**Ducted centrifugal blower fan for kitchens, workshops and small buildings**

**Who and why**
- Ventilation installers need a floor-standing extract or supply fan for duct runs that an axial fan can't push air through.

**Performance**
- 2,000 m³/h at 450 Pa total pressure.
- With dampers open, flow may reach 3,000 m³/h. The motor must not overload.

**Must fit**
- Motor: customers' standard spare, IEC 90L foot-mounted, 1.5 kW, 1,420 rpm, 380 V 50 Hz. Shaft 24 × 50 mm, shaft height 90 mm, feet 140 × 125 mm.
- Inlet duct: round, horizontal, 255 mm bore, eight M6 holes on a 290 mm circle.
- Outlet duct: vertical, opening 254 × 135 mm. Ten M6 holes: four along each long side at 96 mm pitch, in rows 168 mm apart, and one midway on each short side, 288 mm apart.
- Floor frame: four M10 studs on a 180 mm square.

**Limits**
- 700 mm wide, 550 mm deep along the inlet duct, 600 mm high.
- 65 kg with motor.

**Use**
- Continuous running indoors, in damp and slightly greasy air up to 40 °C. Condensate must not collect in the fan.
- Always ducted at both ends. Small leaks are acceptable; no toxic or explosive gas.
- A fitter may push 250 N on either duct connection.
- Wheel balance to ISO 21940-11, G6.3. No resonance at running speed.
- The wheel must come out with hand tools and a puller, without moving the motor, outlet duct or floor fixings.

**Business**
- 400 a year.
- Factory cost €450 including motor; tooling at most €8,000.
- Maker: a regional fan and sheet-metal works with welding, punching, turning, laser cutting, milling, rolling, pressing, spinning, bending and painting. Local suppliers offer castings, mouldings, plating, die-cut sheet, deep drawing and standard parts.

---

**What the air asks of the wheel**

The motor fixes the speed at 1,420 rpm, so pressure has to come from wheel diameter and blade shape. A backward-curved wheel is efficient, but its air leaves with a swirl of only about 0.6 of rim speed. At 75% efficiency, 450 Pa needs √(450 / (0.75 × 0.6 × 1.2)) = 28.9 m/s, a 388 mm wheel. Its scroll, scaled from the one below, would be about 707 mm wide before any flange. The limit is 700 mm.

Forward-curved blades throw the air faster than the rim moves. I take 1.5 times rim speed and 55% efficiency. A 315 mm wheel has a rim speed of π × 0.315 × 1,420 / 60 = 23.4 m/s and should give 0.55 × 1.5 × 1.2 × 23.4² = 540 Pa.

The price is power that rises with flow. At 3,000 m³/h, a swirl of twice rim speed takes 1.2 × 0.833 × 2 × 23.4² = 1,100 W, inside the motor's 1,500 W. Air that followed the blades out, at 14.5° to the rim, would swirl at 2.8 times and take about 1,530 W.

**Where the wheel hangs**

A separate fan shaft with two bearings and a coupling would add roughly 200 mm to a fan that is already 480 mm deep, and the limit is 550 mm. A belt drive could sit beside the scroll, but it adds bearings, pulleys, a belt and a guard to a €450 fan, only to change a speed that already suits. The wheel therefore sits directly on the motor shaft.

The hub can't be clamped against the motor's shoulder, which is only 25 mm in diameter behind a 24 mm shaft. That 0.5 mm ledge disappears under the bore's 1 mm chamfer. Instead, the bore ends in a 12 mm web that bears on the shaft's end face. An M8 bolt and an 8 mm washer clamp it there, and the hub stays 3 mm off the shoulder. An 8 × 7 key carries the torque.

**The scroll round the wheel**

The outlet duct is 135 mm deep, so the casing is 135 mm inside and its flat sides run straight up to the flange. The spiral is four tangent arcs, each 41 mm larger in radius than the last, from 184.5 to 307.5 mm. Rolls can follow that, and it widens at about 6°. The scroll reaches 287 mm below the shaft, so a shaft height of 300 mm keeps it 13 mm off the floor.

The tongue between outlet and wheel ends in a rounded nose with an open lip, 22 mm from the wheel, or 7% of its diameter. A closer tongue sounds louder; a wider gap lets more air go round again.

Forward-curved wheels are usually 0.4 to 0.6 of their diameter wide. Here 0.4 would be 126 mm, leaving 9 mm for disc, ring and running clearance. I settle on 77 mm. At 2,000 m³/h the air then leaves radially at 0.556 / (π × 0.315 × 0.077) = 7.3 m/s.

**Getting the wheel out**

A removable rear wall would mean taking off the motor. Instead the front plate has a 325 mm opening, 5 mm clear of the wheel all round, closed by a cover that carries the inlet collar. Eight M6 bolts hold it. They stand outside the 316 mm inlet flange, so a socket reaches them. Spacers 2 mm thick stop the cover and set the squeeze on a 3 mm sponge gasket.

The collar runs inside the wheel's front ring with a 4 mm gap. The cover's 8 mm holes let it shift 1 mm each way to be centred before tightening.

**One pedestal for motor and scroll**

Separate feet for casing and motor would make the 4 mm gap depend on the floor. One welded pedestal carries both: a 5 mm base on the 180 mm studs, two 4 mm angle legs, a 4 mm motor shelf and an 8 mm upright bracket for the scroll. The bracket narrows to 132 mm near the floor, because the front studs stand only 6 mm behind its rear face and need room for nuts and a spanner.

Pushing the outlet forward with 250 N, plus the casing's own weight, bends the bracket at the shelf with about 85 N·m. Over the 220 mm that the shelf backs, that is 85,000 / (220 × 8² / 6) = 36 MPa. At the outlet's far edge, 328 mm off centre, the push also twists it: 3 × 82,000 / (220 × 8²) = 17 MPa. Stiffness matters more than strength here, since the wheel turns at 23.7 Hz.

Two hollow dowels round the foot bolts locate the motor. With 0.1 mm play at each, the front ring moves sideways about 0.2 / 188 × 241 = 0.26 mm.

**Sheet, tools and 400 a year**

The tooling budget rules out pressed casing sides. Plates, flanges and rings are laser cut from mild steel. Wrapper and collar are rolled, legs and tongue bent on the brake, and these pieces are arc welded and then painted. The casing is 2 mm sheet, with a 3 mm rear plate because that plate carries the rest. In 4 mm throughout it would weigh 7.7 kg more and take the fan to about 66 kg, over the limit.

Blades are the exception: 38 per wheel make 15,200 a year, which pays for a small cropping and curving die. Each has a tab at both ends that passes through a slot and is welded from outside. The back disc is spun with a raised centre that turns the air outward, then bored, slotted and trimmed in one set-up. The hub is turned, welded to the disc, and only then bored true to the rim and broached.

Bought parts are the motor, key, dowels, weld nuts, fasteners, earth lead and balancing clips.

**Order of assembly**

1. Weld and paint scroll, inlet and pedestal.
2. Weld the wheel, bore, broach and paint it, then balance it in two planes with clips.
3. Dowel and bolt the motor to the shelf, connect the earth lead and lay in the key.
4. Bolt the scroll to the bracket from behind. The motor's weight keeps the pedestal from tipping.
5. Rivet on the rating plate with its rotation arrow.
6. Slide the wheel in from the front and fit washer and bolt, with medium-strength threadlocker on the bolt's clean, dry thread.
7. Fit gasket, spacers and inlet, centre the collar, turn the wheel by hand and tighten.

**Check against the brief**

- 2,000 m³/h at 450 Pa: to be tested; 540 Pa estimated.
- No overload at 3,000 m³/h: to be tested; 1,100 to 1,530 W estimated. Above 1,500 W, the blades must lean forward less.
- Motor, ducts and studs: met. Hub bore 24 mm, feet 140 × 125 mm, shaft height 90 mm; inlet 255 mm, eight holes on 290 mm; outlet 254 × 135 mm, ten holes at 96, 168 and 288 mm; studs 180 mm.
- Size: met, 601 × 480 × 509 mm against 700 × 550 × 600 mm.
- Mass: met, 58 of 65 kg.
- Condensate: met, by a 6 mm weep hole at the bottom of the scroll.
- Continuous running in damp, greasy air at 40 °C: not shown. Paint and an IP55 motor help, but the motor's plate must give S1 and 40 °C, and the weep hole needs cleaning.
- 250 N on the ducts: to be tested. The bracket sees 36 MPa in bending and 17 MPa in twist; the casing seams aren't worked out.
- G6.3: to be tested on each wheel. The allowance is 6.3 / 148.7 × 3,900 g = 165 g·mm.
- Resonance: to be tested. The anchors must be tight and the motor must not run above 50 Hz.
- Wheel removal: met. Inlet duct, cover and end bolt come off, and a puller draws the wheel forward through the 325 mm opening.
- Cost and tooling: not costed. Direct drive, laser-cut sheet and sheet-metal dies for the blades alone serve them. Both need quotes before release, against €450 and €8,000.

Weak spots I accept:

- The inlet is a plain tube without a bell mouth, and it ends 3 mm inside the front ends of the blades. Both cost some flow.
- The wheel is narrow for its type.
- The hub passes the rear plate with 3 mm clearance, so the casing leaks a little.
- A replacement motor with misplaced foot holes carries the wheel off centre, and the cover can follow by only 1 mm.

One I don't accept is a shaft bolt locked by a spring washer alone: if the bolt works loose, the wheel can creep forward and strike the inlet cover at 1,420 rpm. The bolt therefore also gets medium-strength threadlocker, which a hand spanner still undoes. It has to be renewed each time the wheel has been out.

design.py (build123d, millimetres) builds the pieces and their assembly, and ends with product, the parts list, where each made piece names the folder of its shop programs. Its other words: bodies: what moves as one, the first standing still; joins: how the copies of a body hold; joints: a tree, each at 0 in the pose drawn; flexible: thin and springy; cables: drawn only; order: each copy with the way it comes from, and how far; show: about six seconds of the product at work; stands: false if it is held, hung or bolted down; yearly: how many are made in a year; spec: the ratings, loads, sizes and flows of such a product; turn: leaves its place by turning.

FILE: design.py
"""Direct-drive forward-curved centrifugal blower: 315 mm wheel, 1.5 kW motor, outlet upward.

It is anchored to the floor and runs with a duct on each flange; the ducts guard the wheel.
Pieces round the shaft are built with +z toward the inlet and +y up, unless they say otherwise.
"""
from math import acos, degrees, sqrt

from build123d import *


SHEET = 2
PLATE = 4
CORNER_R = 2
AXIS_Z = 300

# Scroll: four tangent arcs about the corners of a square, each one step larger than the last
SCROLL_W = 140
SCROLL_TOP = 205
SCROLL_STEP = 41
SCROLL_R = SCROLL_TOP - SCROLL_STEP / 2
REAR_T = 3  # the rear plate carries the scroll
WRAP_W = SCROLL_W - SHEET - REAR_T
ARC_CENTRES = [Vector(x, y) * SCROLL_STEP / 2 for x, y in ((-1, 1), (-1, -1), (1, -1), (1, 1))]
ARC_RADII = [SCROLL_R + i * SCROLL_STEP for i in range(4)]
OPENING_D = 325  # the wheel passes through it
HUB_HOLE_D = 66  # the hub runs free in it, without a seal
DRAIN_D, DRAIN_ANGLE = 6, 271  # weep hole at the bottom

# Cutoff tongue: it leaves the first arc at its knee, and ends in a round nose with an open lip that drains
KNEE_ANGLE = 60
KNEE_R = 2
SLOPE_L = 77
NOSE_R, NOSE_BEND, LIP_L = 5, 135, 12
WRAP_END = KNEE_ANGLE - 1  # the wrapper laps under the knee
KNEE = ARC_CENTRES[0] + Vector(SCROLL_R + KNEE_R + SHEET, 0).rotate(Axis.Z, KNEE_ANGLE)
NOSE = ARC_CENTRES[0] + Vector(SCROLL_R - NOSE_R, -SLOPE_L).rotate(Axis.Z, KNEE_ANGLE)

# Outlet
MOUTH_H = 205
MOUTH_X0 = KNEE.X - KNEE_R - SHEET
MOUTH_X1 = ARC_CENTRES[3].X + ARC_RADII[3]
OUTLET_L, OUTLET_W = 312, 194
OUTLET_PITCH = (96, 84)
DUCT_HOLE_D = 7

# Inlet
INLET_D = 255
INLET_FLANGE_D = 316
INLET_PCD = 290
INLET_HOLES, INLET_PHASE = 8, 15
INLET_Y = -42
COLLAR_L = 66
SEAM_PLAY = 0.4
COVER_D = 364
COVER_HOLE_D = 8  # lets the inlet shift 1 mm each way, to centre it on the wheel

# The inlet cover and the pedestal have the same bolt circle
BOLT_PCD = 344
BOLTS = 8
REAR_BOLTS = 6
BOLT_HOLE_D = 7
NUT_HOLE_D = 8  # pilot of a DIN 929 M6 weld nut
GASKET_T = 3
SPACER_D, SPACER_T = 12, SHEET  # the cover is bolted hard onto spacers, which set the squeeze of its gasket

# Wheel: turns counterclockwise seen from the inlet
# It is welded, bored true to its rim, painted, and then balanced in two planes to G6.3 with clips on its blades
WHEEL_D = 315
DISC_T = 3
DISC_Y = 102
DISH = [(38, 0), (46, 5), (115, 9), (122, 13)]  # radius and depth of each turn of the raised centre
DISH_R = 8
BLADES, BLADE_PHASE = 38, 8
BLADE_T = 1.2
OVERLAP = 3  # the collar ends this far past the front ring
BLADE_L = DISC_Y - (INLET_Y + PLATE + COLLAR_L) + OVERLAP
BLADE_R, BLADE_ARC = 12, 98
BLADE_CENTRE = Vector(0, BLADE_R + BLADE_T / 2).rotate(Axis.Z, -BLADE_ARC / 2)
BLADE_LEAN = 30
BLADE_ROOT_R = 140
BLADE_SEATS = [p * Rot(Z=BLADE_LEAN) for p in PolarLocations(BLADE_ROOT_R, BLADES, BLADE_PHASE)]
TAB_W, TAB_L = 7.5, 4  # a tab at each end of a blade passes through a slot, and is welded from outside
SLOT_L, SLOT_W = 9.2, 2
SLOT_AT = BLADE_CENTRE - Vector(0, (BLADE_R + BLADE_T + sqrt(BLADE_R ** 2 - (TAB_W / 2) ** 2)) / 2)
CLIP_T, CLIP_W, CLIP_ARC, CLIP_PINCH = 0.4, 7, 35, 0.1
CLIP_BLADE, CLIP_INSET = 10, 8  # the balancing machine gives each wheel's clips their size and place; these offset the keyway
RING_BORE = INLET_D + 2 * SHEET + 8
HUB_Y = 84
HUB_D, HUB_BORE_L = 60, 47
HUB_WEB, WEB_BORE = 12, 18  # the web is clamped on the shaft's end face, and the hub stays off the shoulder
HUB_L = HUB_WEB + HUB_BORE_L
DISC_BORE = 50
HUB_NOSE_D = DISC_BORE - 0.05
HUB_NOSE_L = DISC_Y - DISH[-1][1] + DISC_T - HUB_Y
HUB_CHAMFER = 1
PULLER_D, PULLER_PITCH = 6, 37
PULLER_DEPTH, PULLER_TAP_D, PULLER_DRILL_DEPTH = 12, 5, 17
END_WASHER_D, END_WASHER_T = 46, 8
M8_HOLE_D = 9

# Motor faces to IEC 60072, frame 90L, foot mounted; key to DIN 6885
MOTOR_H = 90
SHAFT_D, SHAFT_L = 24, 50
FOOT_A, FOOT_B, FOOT_C, FOOT_HOLE_D = 140, 125, 56, 10
KEY_W, KEY_H, KEY_L, KEY_SEAT, KEYWAY_DEPTH = 8, 7, 40, 4, 3.3
JOURNAL_D, JOURNAL_L = 25, 60  # runs in a 6205 bearing
CENTRE_PLAIN, CENTRE_THREAD, CENTRE_DEPTH = 6, 19, 25  # DIN 332-2 M8 centre hole
FOOT_T = 12
FRAME_D, FIN_D, FINS = 136, 164, 36
COWL_D, COWL_FROM, COWL_TO = 180, 204, 292
COWL_SCREWS, COWL_SCREW_AT, COWL_SEAT_R = 3, 219, 90.5
BOX_AT, BOX_X, BOX_SIDE, GLAND_L = 110, 124, 90, 22  # terminal box
BOX_FROM, BOX_TO, LID_T = 55, 141, 14
SHOULDER_Y = HUB_Y + HUB_WEB + SHAFT_L

BASE_SIDE, BASE_Y, BASE_T = 220, 244, 5
ANCHOR_PITCH, ANCHOR_D = 180, 12
BRACKET_T = 8
BRACKET_HOLE_D = 80  # clears the motor's bearing boss
BRACKET_Y = SCROLL_W + BRACKET_T
NECK_W, NECK_R = 132, 20  # the bracket's neck leaves room over the front anchors
SHELF_L = 195
LEG_SPAN, LEG_L, LEG_FLANGE, LEG_R = 116, 174, 28, 4
LEG_H = AXIS_Z - MOTOR_H - PLATE - BASE_T
FOOT_Y = SHOULDER_Y + FOOT_C + FOOT_B / 2
FEET = [Vector(x * FOOT_A / 2, y * FOOT_B / 2) for x in (-1, 1) for y in (-1, 1)]
# Hollow dowels round the bolts of two opposite feet locate the motor, one in a hole and one in a slot
DOWELS = FEET[0], FEET[-1]
DOWEL_BORE, DOWEL_L = 8.5, 12
SHELF_HOLE_D, SHELF_SLOT_L = FOOT_HOLE_D + 0.2, FOOT_HOLE_D + 2
EARTH_X, EARTH_Y = 98, 325  # earth bolt on the shelf

# Rating plate on the back of the outlet; its upper rivets show inside
TAG_L, TAG_H, TAG_T = 112, 56, 1
TAG_AT = (257, 161)
RIVET_PITCH = (95, 40)
RIVET_D, RIVET_HOLE_D = 4, 4.2
ARROW_AT, ARROW_R, ARROW_ARC, ARROW_W, ARROW_HEAD = (-20, -6), 18, 120, 3, 6  # the way the wheel must turn

WASHER_T, M6_LOCK_T, M8_LOCK_T = 1.6, 1.6, 2
LUG_T, LUG_L, LUG_D = 0.8, 16, 4.5


def on_arc(i, angle, inset=0):
    """A point of the scroll's i-th arc."""
    return ARC_CENTRES[i] + Vector(ARC_RADII[i] - inset, 0).rotate(Axis.Z, angle)


def spiral(start, inset=0):
    """The scroll's wall, from an angle of the first arc round to the mouth."""
    with BuildLine() as wall:
        for i in range(4):
            begin = max(start, 90 * i)
            CenterArc(ARC_CENTRES[i], ARC_RADII[i] - inset, begin, 90 * (i + 1) - begin)
        Line(on_arc(3, 0, inset), (MOUTH_X1 - inset, MOUTH_H))
    return wall.line


def side_outline():
    crease = degrees(acos((MOUTH_X0 - ARC_CENTRES[0].X) / SCROLL_R))
    with BuildSketch() as side:
        with BuildLine():
            add(spiral(crease))
            Polyline((MOUTH_X1, MOUTH_H), (MOUTH_X0, MOUTH_H), on_arc(0, crease))
        make_face()
    return side.sketch


def ring(outside, bore, thickness, hole=0, pcd=BOLT_PCD, count=BOLTS):
    """A flat ring, with or without a circle of holes."""
    with BuildPart() as flat:
        with BuildSketch():
            Circle(outside / 2)
            Circle(bore / 2, mode=Mode.SUBTRACT)
            if hole:
                with PolarLocations(pcd / 2, count):
                    Circle(hole / 2, mode=Mode.SUBTRACT)
        extrude(amount=thickness)
    return flat.part


def make_front_plate():
    with BuildPart() as plate:
        with BuildSketch():
            add(side_outline())
            Circle(OPENING_D / 2, mode=Mode.SUBTRACT)
            with PolarLocations(BOLT_PCD / 2, BOLTS):
                Circle(NUT_HOLE_D / 2, mode=Mode.SUBTRACT)
        extrude(amount=SHEET)
    return plate.part


def make_rear_plate():
    with BuildPart() as plate:
        with BuildSketch():
            add(side_outline())
            Circle(HUB_HOLE_D / 2, mode=Mode.SUBTRACT)
            with PolarLocations(BOLT_PCD / 2, REAR_BOLTS):
                Circle(NUT_HOLE_D / 2, mode=Mode.SUBTRACT)
            with Locations(TAG_AT), GridLocations(*RIVET_PITCH, 2, 2):
                Circle(RIVET_HOLE_D / 2, mode=Mode.SUBTRACT)
        extrude(amount=REAR_T)
    return plate.part


def make_wrapper():
    with BuildPart() as wrapper:
        with BuildSketch():
            with BuildLine():
                add(spiral(WRAP_END))
                add(spiral(WRAP_END, SHEET))
                Line(on_arc(0, WRAP_END), on_arc(0, WRAP_END, SHEET))
                Line((MOUTH_X1, MOUTH_H), (MOUTH_X1 - SHEET, MOUTH_H))
            make_face()
        extrude(amount=WRAP_W)
        with Locations(Plane(on_arc(3, DRAIN_ANGLE) + (0, 0, WRAP_W / 2), z_dir=on_arc(3, DRAIN_ANGLE) - ARC_CENTRES[3])):
            Hole(DRAIN_D / 2, 2 * SHEET)
    return wrapper.part


def make_tongue():
    """The outlet's inner wall, which runs on as a slope and is bent back toward the wheel."""
    with BuildPart() as tongue:
        with BuildSketch():
            with BuildLine():
                ends = []
                for side in (0, SHEET):
                    knee = CenterArc(KNEE, KNEE_R + side, 180, KNEE_ANGLE)
                    nose = CenterArc(NOSE, NOSE_R + SHEET - side, KNEE_ANGLE, -NOSE_BEND)
                    lip = PolarLine(nose @ 1, LIP_L, direction=nose % 1)
                    wall = Line(knee @ 0, ((knee @ 0).X, MOUTH_H))
                    Line(knee @ 1, nose @ 0)
                    ends.append((wall @ 1, lip @ 1))
                for pair in zip(*ends):
                    Line(*pair)
            make_face()
        extrude(amount=WRAP_W)
    return tongue.part


def make_outlet_flange():
    with BuildPart() as flange:
        with BuildSketch():
            RectangleRounded(OUTLET_L, OUTLET_W, CORNER_R)
            Rectangle(MOUTH_X1 - MOUTH_X0 - 2 * SHEET, WRAP_W, mode=Mode.SUBTRACT)
            with GridLocations(*OUTLET_PITCH, 4, 3):  # the two inner places fall in the opening
                Circle(DUCT_HOLE_D / 2, mode=Mode.SUBTRACT)
        extrude(amount=PLATE)
    return flange.part


def make_inlet_cover():
    return ring(COVER_D, INLET_D + 2 * SHEET + SEAM_PLAY, SHEET, COVER_HOLE_D)


def make_inlet_collar():
    return ring(INLET_D + 2 * SHEET, INLET_D, COLLAR_L)


def make_inlet_flange():
    return ring(INLET_FLANGE_D, INLET_D, PLATE, DUCT_HOLE_D, INLET_PCD, INLET_HOLES)


def make_gasket():
    return ring(COVER_D, OPENING_D, GASKET_T, SPACER_D)


def make_spacer():
    return ring(SPACER_D, BOLT_HOLE_D, SPACER_T)


def dish_line():
    """The middle of the back disc's sheet, from its bore to its rim."""
    turns = [(DISC_BORE / 2, 0), *DISH, (WHEEL_D / 2, DISH[-1][1])]
    with BuildLine() as middle:
        FilletPolyline([(r, z - DISC_T / 2) for r, z in turns], radius=DISH_R)
    return middle.wire()


def blade_slots():
    with BuildSketch() as slots:
        with Locations(BLADE_SEATS), Locations(SLOT_AT):
            SlotOverall(SLOT_L, SLOT_W)
    return slots.sketch


def blade_section(arc, thickness=BLADE_T, start=0):
    """A stretch of the blade's arc, in degrees from its inner edge."""
    with BuildSketch() as section:
        with BuildLine():
            CenterArc(BLADE_CENTRE, BLADE_R + BLADE_T / 2, 270 - BLADE_ARC / 2 + start, arc)
        trace(line_width=thickness)
    return section.sketch


def make_back_disc():
    """Built from the back of its flat centre, with +z toward the motor."""
    with BuildPart() as disc:
        with BuildSketch(Plane.XZ):
            trace(dish_line(), line_width=DISC_T)
        revolve(axis=Axis.Z)
        with BuildSketch(Plane((0, 0, DISH[-1][1]), x_dir=(1, 0, 0), z_dir=(0, 0, -1))):
            add(blade_slots())
        extrude(amount=DISC_T, mode=Mode.SUBTRACT)
    return disc.part


def make_blade():
    """The chord runs along +x from the inner edge; the hollow face looks to +y."""
    with BuildPart() as blade:
        with BuildSketch():
            add(blade_section(BLADE_ARC))
        extrude(amount=BLADE_L)
        with BuildSketch(Plane.XY.offset(-TAB_L)):
            add(blade_section(BLADE_ARC))
            with Locations(SLOT_AT):
                Rectangle(TAB_W, BLADE_R, mode=Mode.INTERSECT)
        extrude(amount=BLADE_L + 2 * TAB_L)
    return blade.part


def make_front_ring():
    # Ties the blades' front ends
    with BuildPart() as front:
        with BuildSketch():
            Circle(WHEEL_D / 2)
            Circle(RING_BORE / 2, mode=Mode.SUBTRACT)
            add(blade_slots(), mode=Mode.SUBTRACT)
        extrude(amount=SHEET)
    return front.part


def make_hub():
    """Built from its rear face."""
    with BuildPart() as hub:
        with BuildSketch():
            Circle(HUB_D / 2)
        extrude(amount=HUB_L - HUB_NOSE_L)
        with BuildSketch():
            Circle(HUB_NOSE_D / 2)
        extrude(amount=HUB_L)
        with Locations(Rot(180, 0, 0)):
            CounterBoreHole(WEB_BORE / 2, SHAFT_D / 2, HUB_BORE_L)  # H7 for the IEC 90L shaft end
        ends = hub.edges().filter_by(GeomType.CIRCLE).group_by(Axis.Z)
        chamfer(ends[0] + ends[-1].sort_by(SortBy.RADIUS)[-1:], HUB_CHAMFER)
        with BuildSketch():
            Rectangle(SHAFT_D / 2 + KEYWAY_DEPTH, KEY_W, align=(Align.MIN, Align.CENTER))  # DIN 6885 keyway
        extrude(amount=HUB_L, mode=Mode.SUBTRACT)
        with Locations((0, 0, HUB_L)), GridLocations(0, PULLER_PITCH, 1, 2):
            CounterBoreHole(PULLER_TAP_D / 2, PULLER_D / 2, PULLER_DEPTH, PULLER_DRILL_DEPTH)
    return hub.part


def make_end_washer():
    return ring(END_WASHER_D, M8_HOLE_D, END_WASHER_T)


def make_base_plate():
    with BuildPart() as base:
        with BuildSketch():
            RectangleRounded(BASE_SIDE, BASE_SIDE, CORNER_R)
            with GridLocations(ANCHOR_PITCH, ANCHOR_PITCH, 2, 2):
                Circle(ANCHOR_D / 2, mode=Mode.SUBTRACT)
        extrude(amount=BASE_T)
    return base.part


def make_scroll_bracket():
    # The pedestal's front plate, which carries the scroll
    with BuildPart() as bracket:
        with BuildSketch() as outline:
            Circle(COVER_D / 2)
            Rectangle(NECK_W, AXIS_Z - BASE_T, align=(Align.CENTER, Align.MAX))
            fillet(outline.vertices().group_by(Axis.Y)[1], NECK_R)
            Circle(BRACKET_HOLE_D / 2, mode=Mode.SUBTRACT)
            with PolarLocations(BOLT_PCD / 2, REAR_BOLTS):
                Circle(BOLT_HOLE_D / 2, mode=Mode.SUBTRACT)
        extrude(amount=BRACKET_T)
    return bracket.part


def make_leg():
    # An upright angle, built from the front edge of its outer face
    with BuildPart() as leg:
        with BuildSketch() as section:
            Rectangle(LEG_FLANGE, LEG_L, align=Align.MIN)
            with Locations((PLATE, -PLATE)):
                Rectangle(LEG_FLANGE, LEG_L, align=Align.MIN, mode=Mode.SUBTRACT)
            fillet(section.vertices().sort_by_distance((0, LEG_L))[0], LEG_R + PLATE)
            fillet(section.vertices().sort_by_distance((PLATE, LEG_L - PLATE))[0], LEG_R)
        extrude(amount=LEG_H)
    return leg.part


def make_motor_shelf():
    """Built from the middle of its front edge."""
    with BuildPart() as shelf:
        with BuildSketch() as plan:
            Rectangle(BASE_SIDE, SHELF_L, align=(Align.CENTER, Align.MIN))
            fillet(plan.vertices().group_by(Axis.Y)[-1], CORNER_R)
            with Locations((0, FOOT_Y - BRACKET_Y)):  # IEC 90L feet
                with Locations(FEET[:-1]):
                    Circle(SHELF_HOLE_D / 2, mode=Mode.SUBTRACT)
                with Locations(DOWELS[1]):
                    SlotOverall(SHELF_SLOT_L, SHELF_HOLE_D, rotation=DOWELS[1].get_angle(Vector(1, 0)), mode=Mode.SUBTRACT)
            with Locations((EARTH_X, EARTH_Y - BRACKET_Y)):
                Circle(NUT_HOLE_D / 2, mode=Mode.SUBTRACT)
        extrude(amount=PLATE)
    return shelf.part


def make_rating_plate():
    with BuildPart() as tag:
        with BuildSketch():
            RectangleRounded(TAG_L, TAG_H, CORNER_R)
            with GridLocations(*RIVET_PITCH, 2, 2):
                Circle(RIVET_HOLE_D / 2, mode=Mode.SUBTRACT)
            with BuildLine():
                arrow = CenterArc(ARROW_AT, ARROW_R, 90 - ARROW_ARC / 2, ARROW_ARC)
            trace(line_width=ARROW_W, mode=Mode.SUBTRACT)
            with Locations(arrow @ 1):
                RegularPolygon(ARROW_HEAD, 3, rotation=180 + ARROW_ARC / 2, mode=Mode.SUBTRACT)
        extrude(amount=TAG_T)
    return tag.part


# Bought parts

ON_BASE = (Align.CENTER, Align.CENTER, Align.MIN)
HANGING = (Align.CENTER, Align.CENTER, Align.MAX)
COWL_SEATS = [Rot(0, 0, 360 * i / COWL_SCREWS) * Location((0, COWL_SEAT_R, -COWL_SCREW_AT), (-90, 0, 0)) for i in range(COWL_SCREWS)]


def make_motor():
    """Frame, end shield, fan cowl, feet and terminal box, built from the shaft's shoulder."""
    with BuildPart() as motor:
        with BuildSketch(Plane.XY.offset(-COWL_FROM)):
            Circle(COWL_D / 2)
        extrude(amount=COWL_FROM - COWL_TO)
        fillet(motor.edges().sort_by(Axis.Z)[0], 26)
        with Locations((0, 0, -COWL_FROM)):
            Cylinder(COWL_D / 2 - 1.5, 50, align=HANGING, mode=Mode.SUBTRACT)
        with BuildSketch(Plane.XY.offset(-COWL_TO)):  # air grille
            with PolarLocations(43, 18):
                SlotOverall(36, 6)
        extrude(amount=6, mode=Mode.SUBTRACT)
        with BuildSketch(Plane.XZ):
            Polygon((0, -2), (36, -2), (38, -12), (72, -18), (78, -24), (78, -34), (FRAME_D / 2, -34), (FRAME_D / 2, -260), (0, -260), align=None)
        revolve(axis=Axis.Z)
        with BuildSketch(Plane.XY.offset(-34)):
            with PolarLocations(FIN_D / 2, FINS):
                Rectangle(16, 4, align=(Align.MAX, Align.CENTER))
        extrude(amount=32 - COWL_FROM)
        with Locations((0, -MOTOR_H, -FOOT_C - FOOT_B / 2)):  # feet
            with GridLocations(FOOT_A - 12, 0, 2, 1):
                Box(48, FOOT_T, FOOT_B + 30, align=(Align.CENTER, Align.MIN, Align.CENTER))
            with GridLocations(92, 0, 2, 1):
                Box(12, 48, FOOT_B + 30, align=(Align.CENTER, Align.MIN, Align.CENTER))
        with BuildSketch(Plane.XZ.offset(MOTOR_H)):
            with Locations((0, -FOOT_C - FOOT_B / 2)), GridLocations(FOOT_A, FOOT_B, 2, 2):
                Circle(FOOT_HOLE_D / 2)
        extrude(amount=-FOOT_T, mode=Mode.SUBTRACT)
        with BuildSketch(Plane.YZ.offset(BOX_FROM)), Locations((0, -BOX_AT)):  # terminal box
            RectangleRounded(BOX_SIDE, BOX_SIDE, 8)
        extrude(amount=BOX_TO - BOX_FROM)
        with BuildSketch(Plane.YZ.offset(BOX_TO)), Locations((0, -BOX_AT)):  # its lid
            RectangleRounded(BOX_SIDE + 4, BOX_SIDE + 4, 10)
        extrude(amount=LID_T)
        with Locations(Location((BOX_X, -BOX_SIDE / 2, -BOX_AT), (90, 0, 0))):  # M20 cable gland
            add(hexagon(24, 10))
            Cylinder(10, GLAND_L, align=ON_BASE)
        with Locations(COWL_SEATS):
            Cylinder(6, COWL_SEAT_R - FRAME_D / 2 + 2, align=HANGING)
            Hole(2.5, 14)
        Hole(JOURNAL_D / 2 + 0.05, JOURNAL_L + 0.1)
    return motor.part


def make_motor_shaft():
    with BuildPart() as shaft:
        Cylinder(JOURNAL_D / 2, JOURNAL_L, align=HANGING)
        Cylinder(SHAFT_D / 2, SHAFT_L, align=ON_BASE)
        chamfer(shaft.edges().sort_by(Axis.Z)[-1], 1)
        with BuildSketch(Plane.YZ.offset(SHAFT_D / 2 - KEY_SEAT)), Locations((0, SHAFT_L / 2)):
            SlotOverall(KEY_L, KEY_W, rotation=90)
        extrude(amount=KEY_SEAT, mode=Mode.SUBTRACT)
        with Locations((0, 0, SHAFT_L)):
            CounterBoreHole(3.4, 4, CENTRE_THREAD, CENTRE_DEPTH)
            Hole(4.2, CENTRE_PLAIN)
    return shaft.part


def make_key():
    # DIN 6885 form A
    with BuildPart() as key:
        with BuildSketch(Plane.YZ):
            SlotOverall(KEY_L, KEY_W, rotation=90)
        extrude(amount=KEY_H)
    return key.part


def make_balance_clip():
    # It straddles the blade's inner edge, so that running drives it home
    fold = degrees(CLIP_T / BLADE_R)
    with BuildPart() as clip:
        with BuildSketch():
            add(blade_section(CLIP_ARC + fold, BLADE_T - CLIP_PINCH + 2 * CLIP_T, -fold))
            add(blade_section(BLADE_ARC, BLADE_T - CLIP_PINCH), mode=Mode.SUBTRACT)
        extrude(amount=CLIP_W / 2, both=True)
    return clip.part


def hexagon(flats, height):
    with BuildPart() as prism:
        with BuildSketch():
            RegularPolygon(flats / 2, 6, major_radius=False)
        extrude(amount=height)
        Cone(flats / 2 + 2 * height, flats / 2, height, align=ON_BASE, mode=Mode.INTERSECT)
    return prism.part


def make_bolt(d, length, flats, head):
    with BuildPart() as bolt:
        add(hexagon(flats, head))
        Cylinder(d / 2, length, align=HANGING)
    return bolt.part


def make_nut(d, flats, height, pilot=0, collar=0):
    with BuildPart() as nut:
        add(hexagon(flats, height))
        if pilot:
            Cylinder(pilot / 2, 0.7, align=HANGING)
        if collar:
            Cylinder(flats / 2 - 0.5, height + collar, align=ON_BASE)
        Hole(d / 2)
    return nut.part

def make_earth_lug():
    # Ring terminal to DIN 46234, its barrel toward -y
    with BuildPart() as lug:
        with BuildSketch():
            Circle(5.5)
            Rectangle(LUG_D - 1, LUG_L - 1, align=(Align.CENTER, Align.MAX))
            Circle(3.25, mode=Mode.SUBTRACT)
        extrude(amount=LUG_T)
        with BuildSketch(Plane.XZ.offset(LUG_L)), Locations((0, LUG_D / 2 + 0.1)):
            Circle(LUG_D / 2)
        extrude(amount=-5)
    return lug.part


def make_rivet():
    grip = REAR_T + TAG_T
    with BuildPart() as rivet:
        with BuildSketch(Plane.XZ):
            with BuildLine():
                Polyline((3.5, 0), (RIVET_D / 2, 0), (RIVET_D / 2, -grip), (3.5, -grip))
                RadiusArc((0, 2.4), (3.5, 0), 3.75)
                RadiusArc((3.5, -grip), (0, -grip - 2.4), 3.75)
                Line((0, 2.4), (0, -grip - 2.4))
            make_face()
        revolve(axis=Axis.Z)
    return rivet.part


def forward(y, turn=0):
    """On the shaft's axis at y, with +z toward the inlet."""
    return Location((0, y, AXIS_Z), (90, 0, turn))


def backward(y, turn=0):
    """On the shaft's axis at y, with +z toward the motor."""
    return forward(y, turn) * Rot(180, 0, 0)


if __name__ == "__main__":
    spacer, leg, blade, rivet = make_spacer(), make_leg(), make_blade(), make_rivet()
    clip, dowel = make_balance_clip(), ring(FOOT_HOLE_D, DOWEL_BORE, DOWEL_L)
    m5_bolt, m5_washer = make_bolt(5, 10, 8, 3.5), ring(10, 5.3, 1)
    m6_bolt, m6_long_bolt, weld_nut = make_bolt(6, 16, 10, 4), make_bolt(6, 20, 10, 4), make_nut(6, 11, 5, NUT_HOLE_D - 0.1)
    m6_washer, m6_lock = ring(12, 6.4, WASHER_T), ring(11.8, 6.1, M6_LOCK_T)
    m8_bolt, m8_washer, m8_nut = make_bolt(8, 30, 13, 5.3), ring(16, 8.4, WASHER_T), make_nut(8, 13, 6.8, collar=2.4)
    bolt_circle = PolarLocations(BOLT_PCD / 2, BOLTS).locations
    rear_circle = PolarLocations(BOLT_PCD / 2, REAR_BOLTS).locations
    under_motor = Pos(0, FOOT_Y, AXIS_Z - MOTOR_H)
    feet = [under_motor * Pos(p) for p in FEET]
    earth = Pos(EARTH_X, EARTH_Y, AXIS_Z - MOTOR_H)
    cover_seats = [forward(-SPACER_T - SHEET) * p for p in bolt_circle]
    bracket_seats = [backward(BRACKET_Y) * p for p in rear_circle]
    m6_seats = [*cover_seats, *bracket_seats, earth * Pos(Z=LUG_T)]
    over_washers = Pos(Z=WASHER_T + M6_LOCK_T)
    washer_y = HUB_Y - END_WASHER_T

    assembly = Compound(children=[
        Pos(0, BASE_Y, 0) * make_base_plate(),  # Base plate-1
        forward(BRACKET_Y) * make_scroll_bracket(),  # Scroll bracket-1
        Pos(-LEG_SPAN / 2, BRACKET_Y, BASE_T) * leg,  # Leg-1
        Location((LEG_SPAN / 2, BRACKET_Y, BASE_T + LEG_H), (0, 180, 0)) * leg,  # Leg-2
        Pos(0, BRACKET_Y, BASE_T + LEG_H) * make_motor_shelf(),  # Motor shelf-1
        forward(SCROLL_W) * make_rear_plate(),  # Rear plate-1
        forward(SCROLL_W - REAR_T) * make_wrapper(),  # Wrapper-1
        forward(SCROLL_W - REAR_T) * make_tongue(),  # Tongue-1
        forward(SHEET) * make_front_plate(),  # Front plate-1
        Pos((MOUTH_X0 + MOUTH_X1) / 2, SHEET + WRAP_W / 2, AXIS_Z + MOUTH_H) * make_outlet_flange(),  # Outlet flange-1
        *[backward(SHEET) * p * weld_nut for p in bolt_circle],  # Weld nut
        *[forward(SCROLL_W - REAR_T) * p * weld_nut for p in rear_circle],  # Weld nut
        earth * Location((0, 0, -PLATE), (180, 0, 0)) * weld_nut,  # Weld nut
        forward(SCROLL_W + TAG_T) * Pos(*TAG_AT) * make_rating_plate(),  # Rating plate-1
        *[forward(SCROLL_W - REAR_T) * Pos(*TAG_AT) * p * rivet for p in GridLocations(*RIVET_PITCH, 2, 2)],  # Rivet
        forward((GASKET_T - SPACER_T) / 2) * make_gasket(),  # Gasket-1
        *[forward(0) * p * spacer for p in bolt_circle],  # Spacer
        forward(-SPACER_T) * make_inlet_cover(),  # Inlet cover-1
        backward(INLET_Y + PLATE) * make_inlet_collar(),  # Inlet collar-1
        backward(INLET_Y, INLET_PHASE) * make_inlet_flange(),  # Inlet flange-1
        *[p * m6_washer for p in m6_seats],  # Washer
        *[p * Pos(Z=WASHER_T) * m6_lock for p in m6_seats],  # Lock washer
        *[p * over_washers * m6_bolt for p in cover_seats],  # Cover bolt
        *[p * over_washers * m6_long_bolt for p in bracket_seats],  # Bracket bolt
        earth * make_earth_lug(),  # Earth lug-1
        m6_seats[-1] * over_washers * m6_bolt,  # Earth bolt-1
        forward(SHOULDER_Y) * make_motor(),  # Motor-1
        forward(SHOULDER_Y, 90) * make_motor_shaft(),  # Motor shaft-1
        *[forward(SHOULDER_Y) * p * m5_washer for p in COWL_SEATS],  # Cowl washer
        *[forward(SHOULDER_Y) * p * Pos(Z=1) * m5_bolt for p in COWL_SEATS],  # Cowl screw
        *[under_motor * Pos(p) * Pos(Z=0.5 - PLATE) * dowel for p in DOWELS],  # Foot dowel
        *[p * Pos(Z=-PLATE - WASHER_T) * m8_washer for p in feet],  # Foot washer
        *[p * Pos(Z=FOOT_T) * m8_washer for p in feet],  # Foot washer
        *[p * Location((0, 0, -PLATE - WASHER_T), (180, 0, 0)) * m8_bolt for p in feet],  # Foot bolt
        *[p * Pos(Z=FOOT_T + WASHER_T) * m8_nut for p in feet],  # Foot nut
        forward(SHOULDER_Y - SHAFT_L / 2, 90) * Pos(X=SHAFT_D / 2 - KEY_SEAT) * make_key(),  # Key-1
        forward(HUB_Y + HUB_L, 90) * make_hub(),  # Hub-1
        backward(HUB_Y + HUB_NOSE_L) * make_back_disc(),  # Back disc-1
        *[forward(DISC_Y) * p * blade for p in BLADE_SEATS],  # Blade
        forward(DISC_Y - BLADE_L) * make_front_ring(),  # Front ring-1
        *[forward(DISC_Y - z) * BLADE_SEATS[CLIP_BLADE - 1] * clip for z in (CLIP_INSET, BLADE_L - CLIP_INSET)],  # Balance clip
        forward(HUB_Y) * make_end_washer(),  # End washer-1
        forward(washer_y) * ring(14.8, 8.1, M8_LOCK_T),  # Shaft lock washer-1
        forward(washer_y - M8_LOCK_T) * make_bolt(8, 40, 13, 5.3),  # Shaft bolt-1
    ])


def copies(name, last, first=1):
    return [f"{name}-{i}" for i in range(first, last + 1)]


def made(name, finish, material="mild steel S235", **more):
    return {name: {"folder": name.lower().replace(" ", "_"), "material": material, "finish": finish, **more}}


def put(names, way, travel):
    return {"put": [names] if isinstance(names, str) else names, "from": way, "travel": travel}


GREEN, DARK_GREEN, RED, BLUE = "#25a868 paint", "#24573a paint", "#c8140f paint", "#1c52a2 paint"
MOTOR = "three-phase induction motor IEC 90L B3, 380 V 1.5 kW 1420 rpm, IP55, with thermal protector, terminal box, earth screws and gland"
FRONT, BACK, ABOVE, BELOW = [0, -1, 0], [0, 1, 0], [0, 0, 1], [0, 0, -1]
ALL_BLADES = copies("Blade", BLADES)
CLIPS = copies("Balance clip", 2)
CLIP_PIVOT = forward(DISC_Y) * BLADE_SEATS[CLIP_BLADE - 1] * Pos(BLADE_CENTRE)
LAST_M6 = BOLTS + REAR_BOLTS + 1  # the nut and washers of the earth bolt
BOX_Y, BOX_Z = SHOULDER_Y + BOX_AT, AXIS_Z - BOX_SIDE / 2

product = {
    "name": "Centrifugal blower",
    "yearly": 400,
    "pieces": {
        **made("Base plate", DARK_GREEN),
        **made("Scroll bracket", DARK_GREEN),
        **made("Leg", DARK_GREEN),
        **made("Motor shelf", DARK_GREEN),
        **made("Rear plate", GREEN, inside=RED),
        **made("Wrapper", GREEN, inside=RED),
        **made("Tongue", GREEN, inside=RED),
        **made("Front plate", GREEN, inside=RED),
        **made("Outlet flange", RED),
        **made("Rating plate", "aluminium", "aluminium 5052-H32"),
        **made("Gasket", "black foam", "foam"),  # self-adhesive closed-cell NBR sponge
        **made("Spacer", "zinc steel"),
        **made("Inlet cover", GREEN),
        **made("Inlet collar", GREEN),
        **made("Inlet flange", GREEN),
        **made("Hub", RED),
        **made("Back disc", RED, "steel DC01"),
        **made("Blade", RED, "steel DC01"),
        **made("Front ring", RED),
        **made("End washer", RED, "structural steel S355"),
        "Motor": {"bought": MOTOR, "finish": BLUE, "material": "cast iron", "grams": 26000,
                  "threads": [{"male": False, "d": 5, "pitch": 0.8, "from": p.position, "to": (p * Pos(Z=-14)).position} for p in COWL_SEATS]},
        "Motor shaft": {"bought": MOTOR, "finish": "steel", "material": "steel C45", "grams": 500,
                        "threads": [{"male": False, "d": 8, "pitch": 1.25, "from": [0, 0, SHAFT_L - CENTRE_PLAIN], "to": [0, 0, SHAFT_L - CENTRE_THREAD]}]},
        "Key": {"bought": "parallel key DIN 6885 A 8x7x40", "finish": "steel", "material": "steel C45", "grams": 17},
        "Balance clip": {"bought": "fan wheel balancing clip 0.4 g, for 1.2 mm blades", "finish": "blackened steel", "material": "spring steel", "grams": 0.4, "flexible": True},
        "Foot dowel": {"bought": "light slotted spring pin ISO 13337 10x12", "finish": "blackened steel", "material": "spring steel", "grams": 2},
        # Bought bare, and painted with the weldment that carries them
        "Weld nut": {"bought": "weld nut DIN 929 M6", "finish": RED, "material": "cold-heading steel C10C", "grams": 3,
                     "threads": [{"male": False, "d": 6, "pitch": 1, "from": [0, 0, -0.7], "to": [0, 0, 5]}]},
        "Shaft lock washer": {"bought": "spring lock washer DIN 127 B8", "finish": RED, "material": "spring steel", "grams": 2},
        "Shaft bolt": {"bought": "ISO4017 M8x40", "finish": RED},  # bought plated, and painted over with its washer once tight
        "Cover bolt": {"bought": "ISO4017 M6x16"},
        "Bracket bolt": {"bought": "ISO4017 M6x20"},
        "Earth bolt": {"bought": "ISO4017 M6x16"},
        "Earth lug": {"bought": "ring terminal DIN 46234 6-2.5", "finish": "tin", "material": "copper", "grams": 1},
        "Washer": {"bought": "ISO7089 M6"},
        "Lock washer": {"bought": "spring lock washer DIN 127 B6", "finish": "zinc steel", "material": "spring steel", "grams": 1},
        "Foot bolt": {"bought": "ISO4017 M8x30"},
        "Foot washer": {"bought": "ISO7089 M8"},
        "Foot nut": {"bought": "ISO7040 M8"},
        "Cowl screw": {"bought": "ISO4017 M5x10"},
        "Cowl washer": {"bought": "ISO7089 M5", "finish": "yellow zinc steel"},
        "Rivet": {"bought": "RIVET 4x4"},
    },
    "bodies": {
        "frame": ["Base plate-1"],
        "wheel": ["Motor shaft-1", "Key-1", "Hub-1", "Back disc-1", *ALL_BLADES, "Front ring-1", *CLIPS,
                  "End washer-1", "Shaft lock washer-1", "Shaft bolt-1"],
    },
    "joins": [[a, b, "weld"] for a, others in {  # MIG seams, the hub's on the back of the disc; TIG on the blades' tabs; projection-welded nuts
        "Base plate-1": ["Scroll bracket-1", "Leg-1", "Leg-2"],
        "Scroll bracket-1": ["Leg-1", "Leg-2"],
        "Motor shelf-1": ["Scroll bracket-1", "Leg-1", "Leg-2", f"Weld nut-{LAST_M6}"],
        "Front plate-1": ["Wrapper-1", "Tongue-1", *copies("Weld nut", BOLTS)],
        "Rear plate-1": ["Wrapper-1", "Tongue-1", *copies("Weld nut", LAST_M6 - 1, BOLTS + 1)],
        "Tongue-1": ["Wrapper-1"],
        "Outlet flange-1": ["Front plate-1", "Rear plate-1", "Wrapper-1", "Tongue-1"],
        "Inlet collar-1": ["Inlet cover-1", "Inlet flange-1"],
        "Back disc-1": ["Hub-1", *ALL_BLADES],
        "Front ring-1": ALL_BLADES,
    }.items() for b in others]
    + [[name, f"Blade-{CLIP_BLADE}", "clamp"] for name in CLIPS]
    + [[name, "Motor-1", "press"] for name in copies("Foot dowel", 2)],
    "joints": [{"name": "spin", "type": "hinge", "on": "frame", "moves": "wheel", "at": [0, SHOULDER_Y, AXIS_Z], "axis": FRONT}],
    "cables": [
        # The installer's supply cable
        # Three phases, earth and the protector's pair run on to the building's fuses, contactor and overload relay
        {"d": 10, "finish": "black rubber", "through": [
            ["frame", [BOX_X, BOX_Y, BOX_Z - GLAND_L], BELOW],
            ["frame", [BOX_X + 10, BOX_Y, 100], BELOW],
            ["frame", [BOX_X + 105, BOX_Y, 5], [1, 0, 0]],
            ["frame", [BOX_X + 185, BOX_Y, 5], [1, 0, 0]]]},
        # Earth lead from the pedestal to the outer earth screw on the motor's terminal box
        {"d": 3.5, "finish": "#9ab520 plastic", "through": [
            ["frame", [EARTH_X, EARTH_Y - LUG_L, AXIS_Z - MOTOR_H + LUG_D / 2], FRONT],
            ["frame", [EARTH_X, BOX_Y + 25, BOX_Z], ABOVE]]}],
    "order": [
        {"group": "shelf", "steps": [{"put": ["Motor shelf-1"]}, put(f"Weld nut-{LAST_M6}", BELOW, 20)]},
        {"group": "pedestal", "steps": [  # its jig takes the bracket's bolt holes and the shelf's dowel holes
            {"put": ["Base plate-1"]},
            put("Scroll bracket-1", ABOVE, 20),
            put(copies("Leg", 2), BACK, 220),
            put("@shelf", BACK, 220)]},
        {"group": "front side", "steps": [{"put": ["Front plate-1"]}, put(copies("Weld nut", BOLTS), BACK, 20)]},
        {"group": "scroll", "steps": [
            {"put": ["Rear plate-1"]},
            put(copies("Weld nut", LAST_M6 - 1, BOLTS + 1), FRONT, 20),
            put("Wrapper-1", FRONT, 20),
            put("Tongue-1", FRONT, 150),
            put("@front side", FRONT, 20),
            put("Outlet flange-1", ABOVE, 20)]},
        {"group": "inlet", "steps": [{"put": ["Inlet collar-1"]}, put("Inlet flange-1", FRONT, 20), put("Inlet cover-1", BACK, 50)]},
        {"group": "impeller", "steps": [
            {"put": ["Back disc-1"]},
            put("Hub-1", BACK, 30),
            put(ALL_BLADES, FRONT, 20),
            put("Front ring-1", FRONT, 20),
            # Bored, broached and painted; then balanced on a mandrel, with a clip near the disc and one near the ring
            {**put(CLIPS, BELOW, 20), "turn": {"at": CLIP_PIVOT.position, "axis": FRONT, "angle": -CLIP_ARC - 5}}]},
        {"put": ["@pedestal"]},
        put(["Motor-1", "Motor shaft-1"], BACK, 260),
        # The cowl's washers and screws come fitted to the motor
        put(copies("Cowl washer", COWL_SCREWS), BACK, 100),
        *[put(f"Cowl screw-{i + 1}", (forward(0) * p).z_axis.direction, 20) for i, p in enumerate(COWL_SEATS)],
        put(copies("Foot dowel", 2), BELOW, 20),
        put(copies("Foot washer", 4), BELOW, 20),
        put(copies("Foot bolt", 4), BELOW, 40),
        *[{"put": copies(name, first + 1, first), "path": [[0, 0, 13], [side, 0, 0]]}
          for name, first, side in (("Foot washer", 5, -60), ("Foot washer", 7, 90), ("Foot nut", 1, -60), ("Foot nut", 3, 90))],
        *[put(name, ABOVE, 20) for name in ("Earth lug-1", f"Washer-{LAST_M6}", f"Lock washer-{LAST_M6}", "Earth bolt-1")],
        put("Key-1", ABOVE, 10),
        put("@scroll", FRONT, 60),  # metal to metal; the motor is on already, and counters its weight
        *[put(copies(name, LAST_M6 - 1, BOLTS + 1), BACK, 20) for name in ("Washer", "Lock washer")],
        put(copies("Bracket bolt", REAR_BOLTS), BACK, 30),
        put("Rating plate-1", BACK, 20),
        put(copies("Rivet", 4), BACK, 20),
        put("@impeller", FRONT, 170),
        put("End washer-1", FRONT, 100),
        put("Shaft lock washer-1", FRONT, 100),
        put("Shaft bolt-1", FRONT, 130),  # with medium-strength threadlocker
        put("Gasket-1", FRONT, 20),
        put(copies("Spacer", BOLTS), FRONT, 20),
        put("@inlet", FRONT, 50),  # centred on the front ring with a hooked wire gauge before its bolts are tightened
        *[put(copies(name, BOLTS), FRONT, 60) for name in ("Washer", "Lock washer", "Cover bolt")],
    ],
    "stands": True,  # by itself; in service four floor anchors hold its base plate
    "show": [{"move": {"spin": 180}, "seconds": 2}, {"move": {"spin": 1440}, "seconds": 4, "steady": True}],
    "spec": {
        "volts": 380, "watts": 1500, "size": [601, 480, 509], "grams": 58000,
        "loads": [{"joint": "spin", "newton_metres": 23},  # the motor's starting torque
                  {"on": "Outlet flange-1", "newtons": 250, "way": BACK, "at": [MOUTH_X1, 0, AXIS_Z + MOUTH_H]},  # a duct pushed into line
                  {"on": "Inlet flange-1", "newtons": 250, "way": BELOW}],
        "flows": [{"of": "air", "bar": 0.006, "in": [0, INLET_Y + 10, AXIS_Z],
                   "out": [(MOUTH_X0 + MOUTH_X1) / 2, SCROLL_W / 2, AXIS_Z + MOUTH_H - 10]}],
        "mates": [["Inlet flange-1", f"PCD {INLET_PCD}"], ["Base plate-1", f"holes {ANCHOR_PITCH}"]],
    },
}
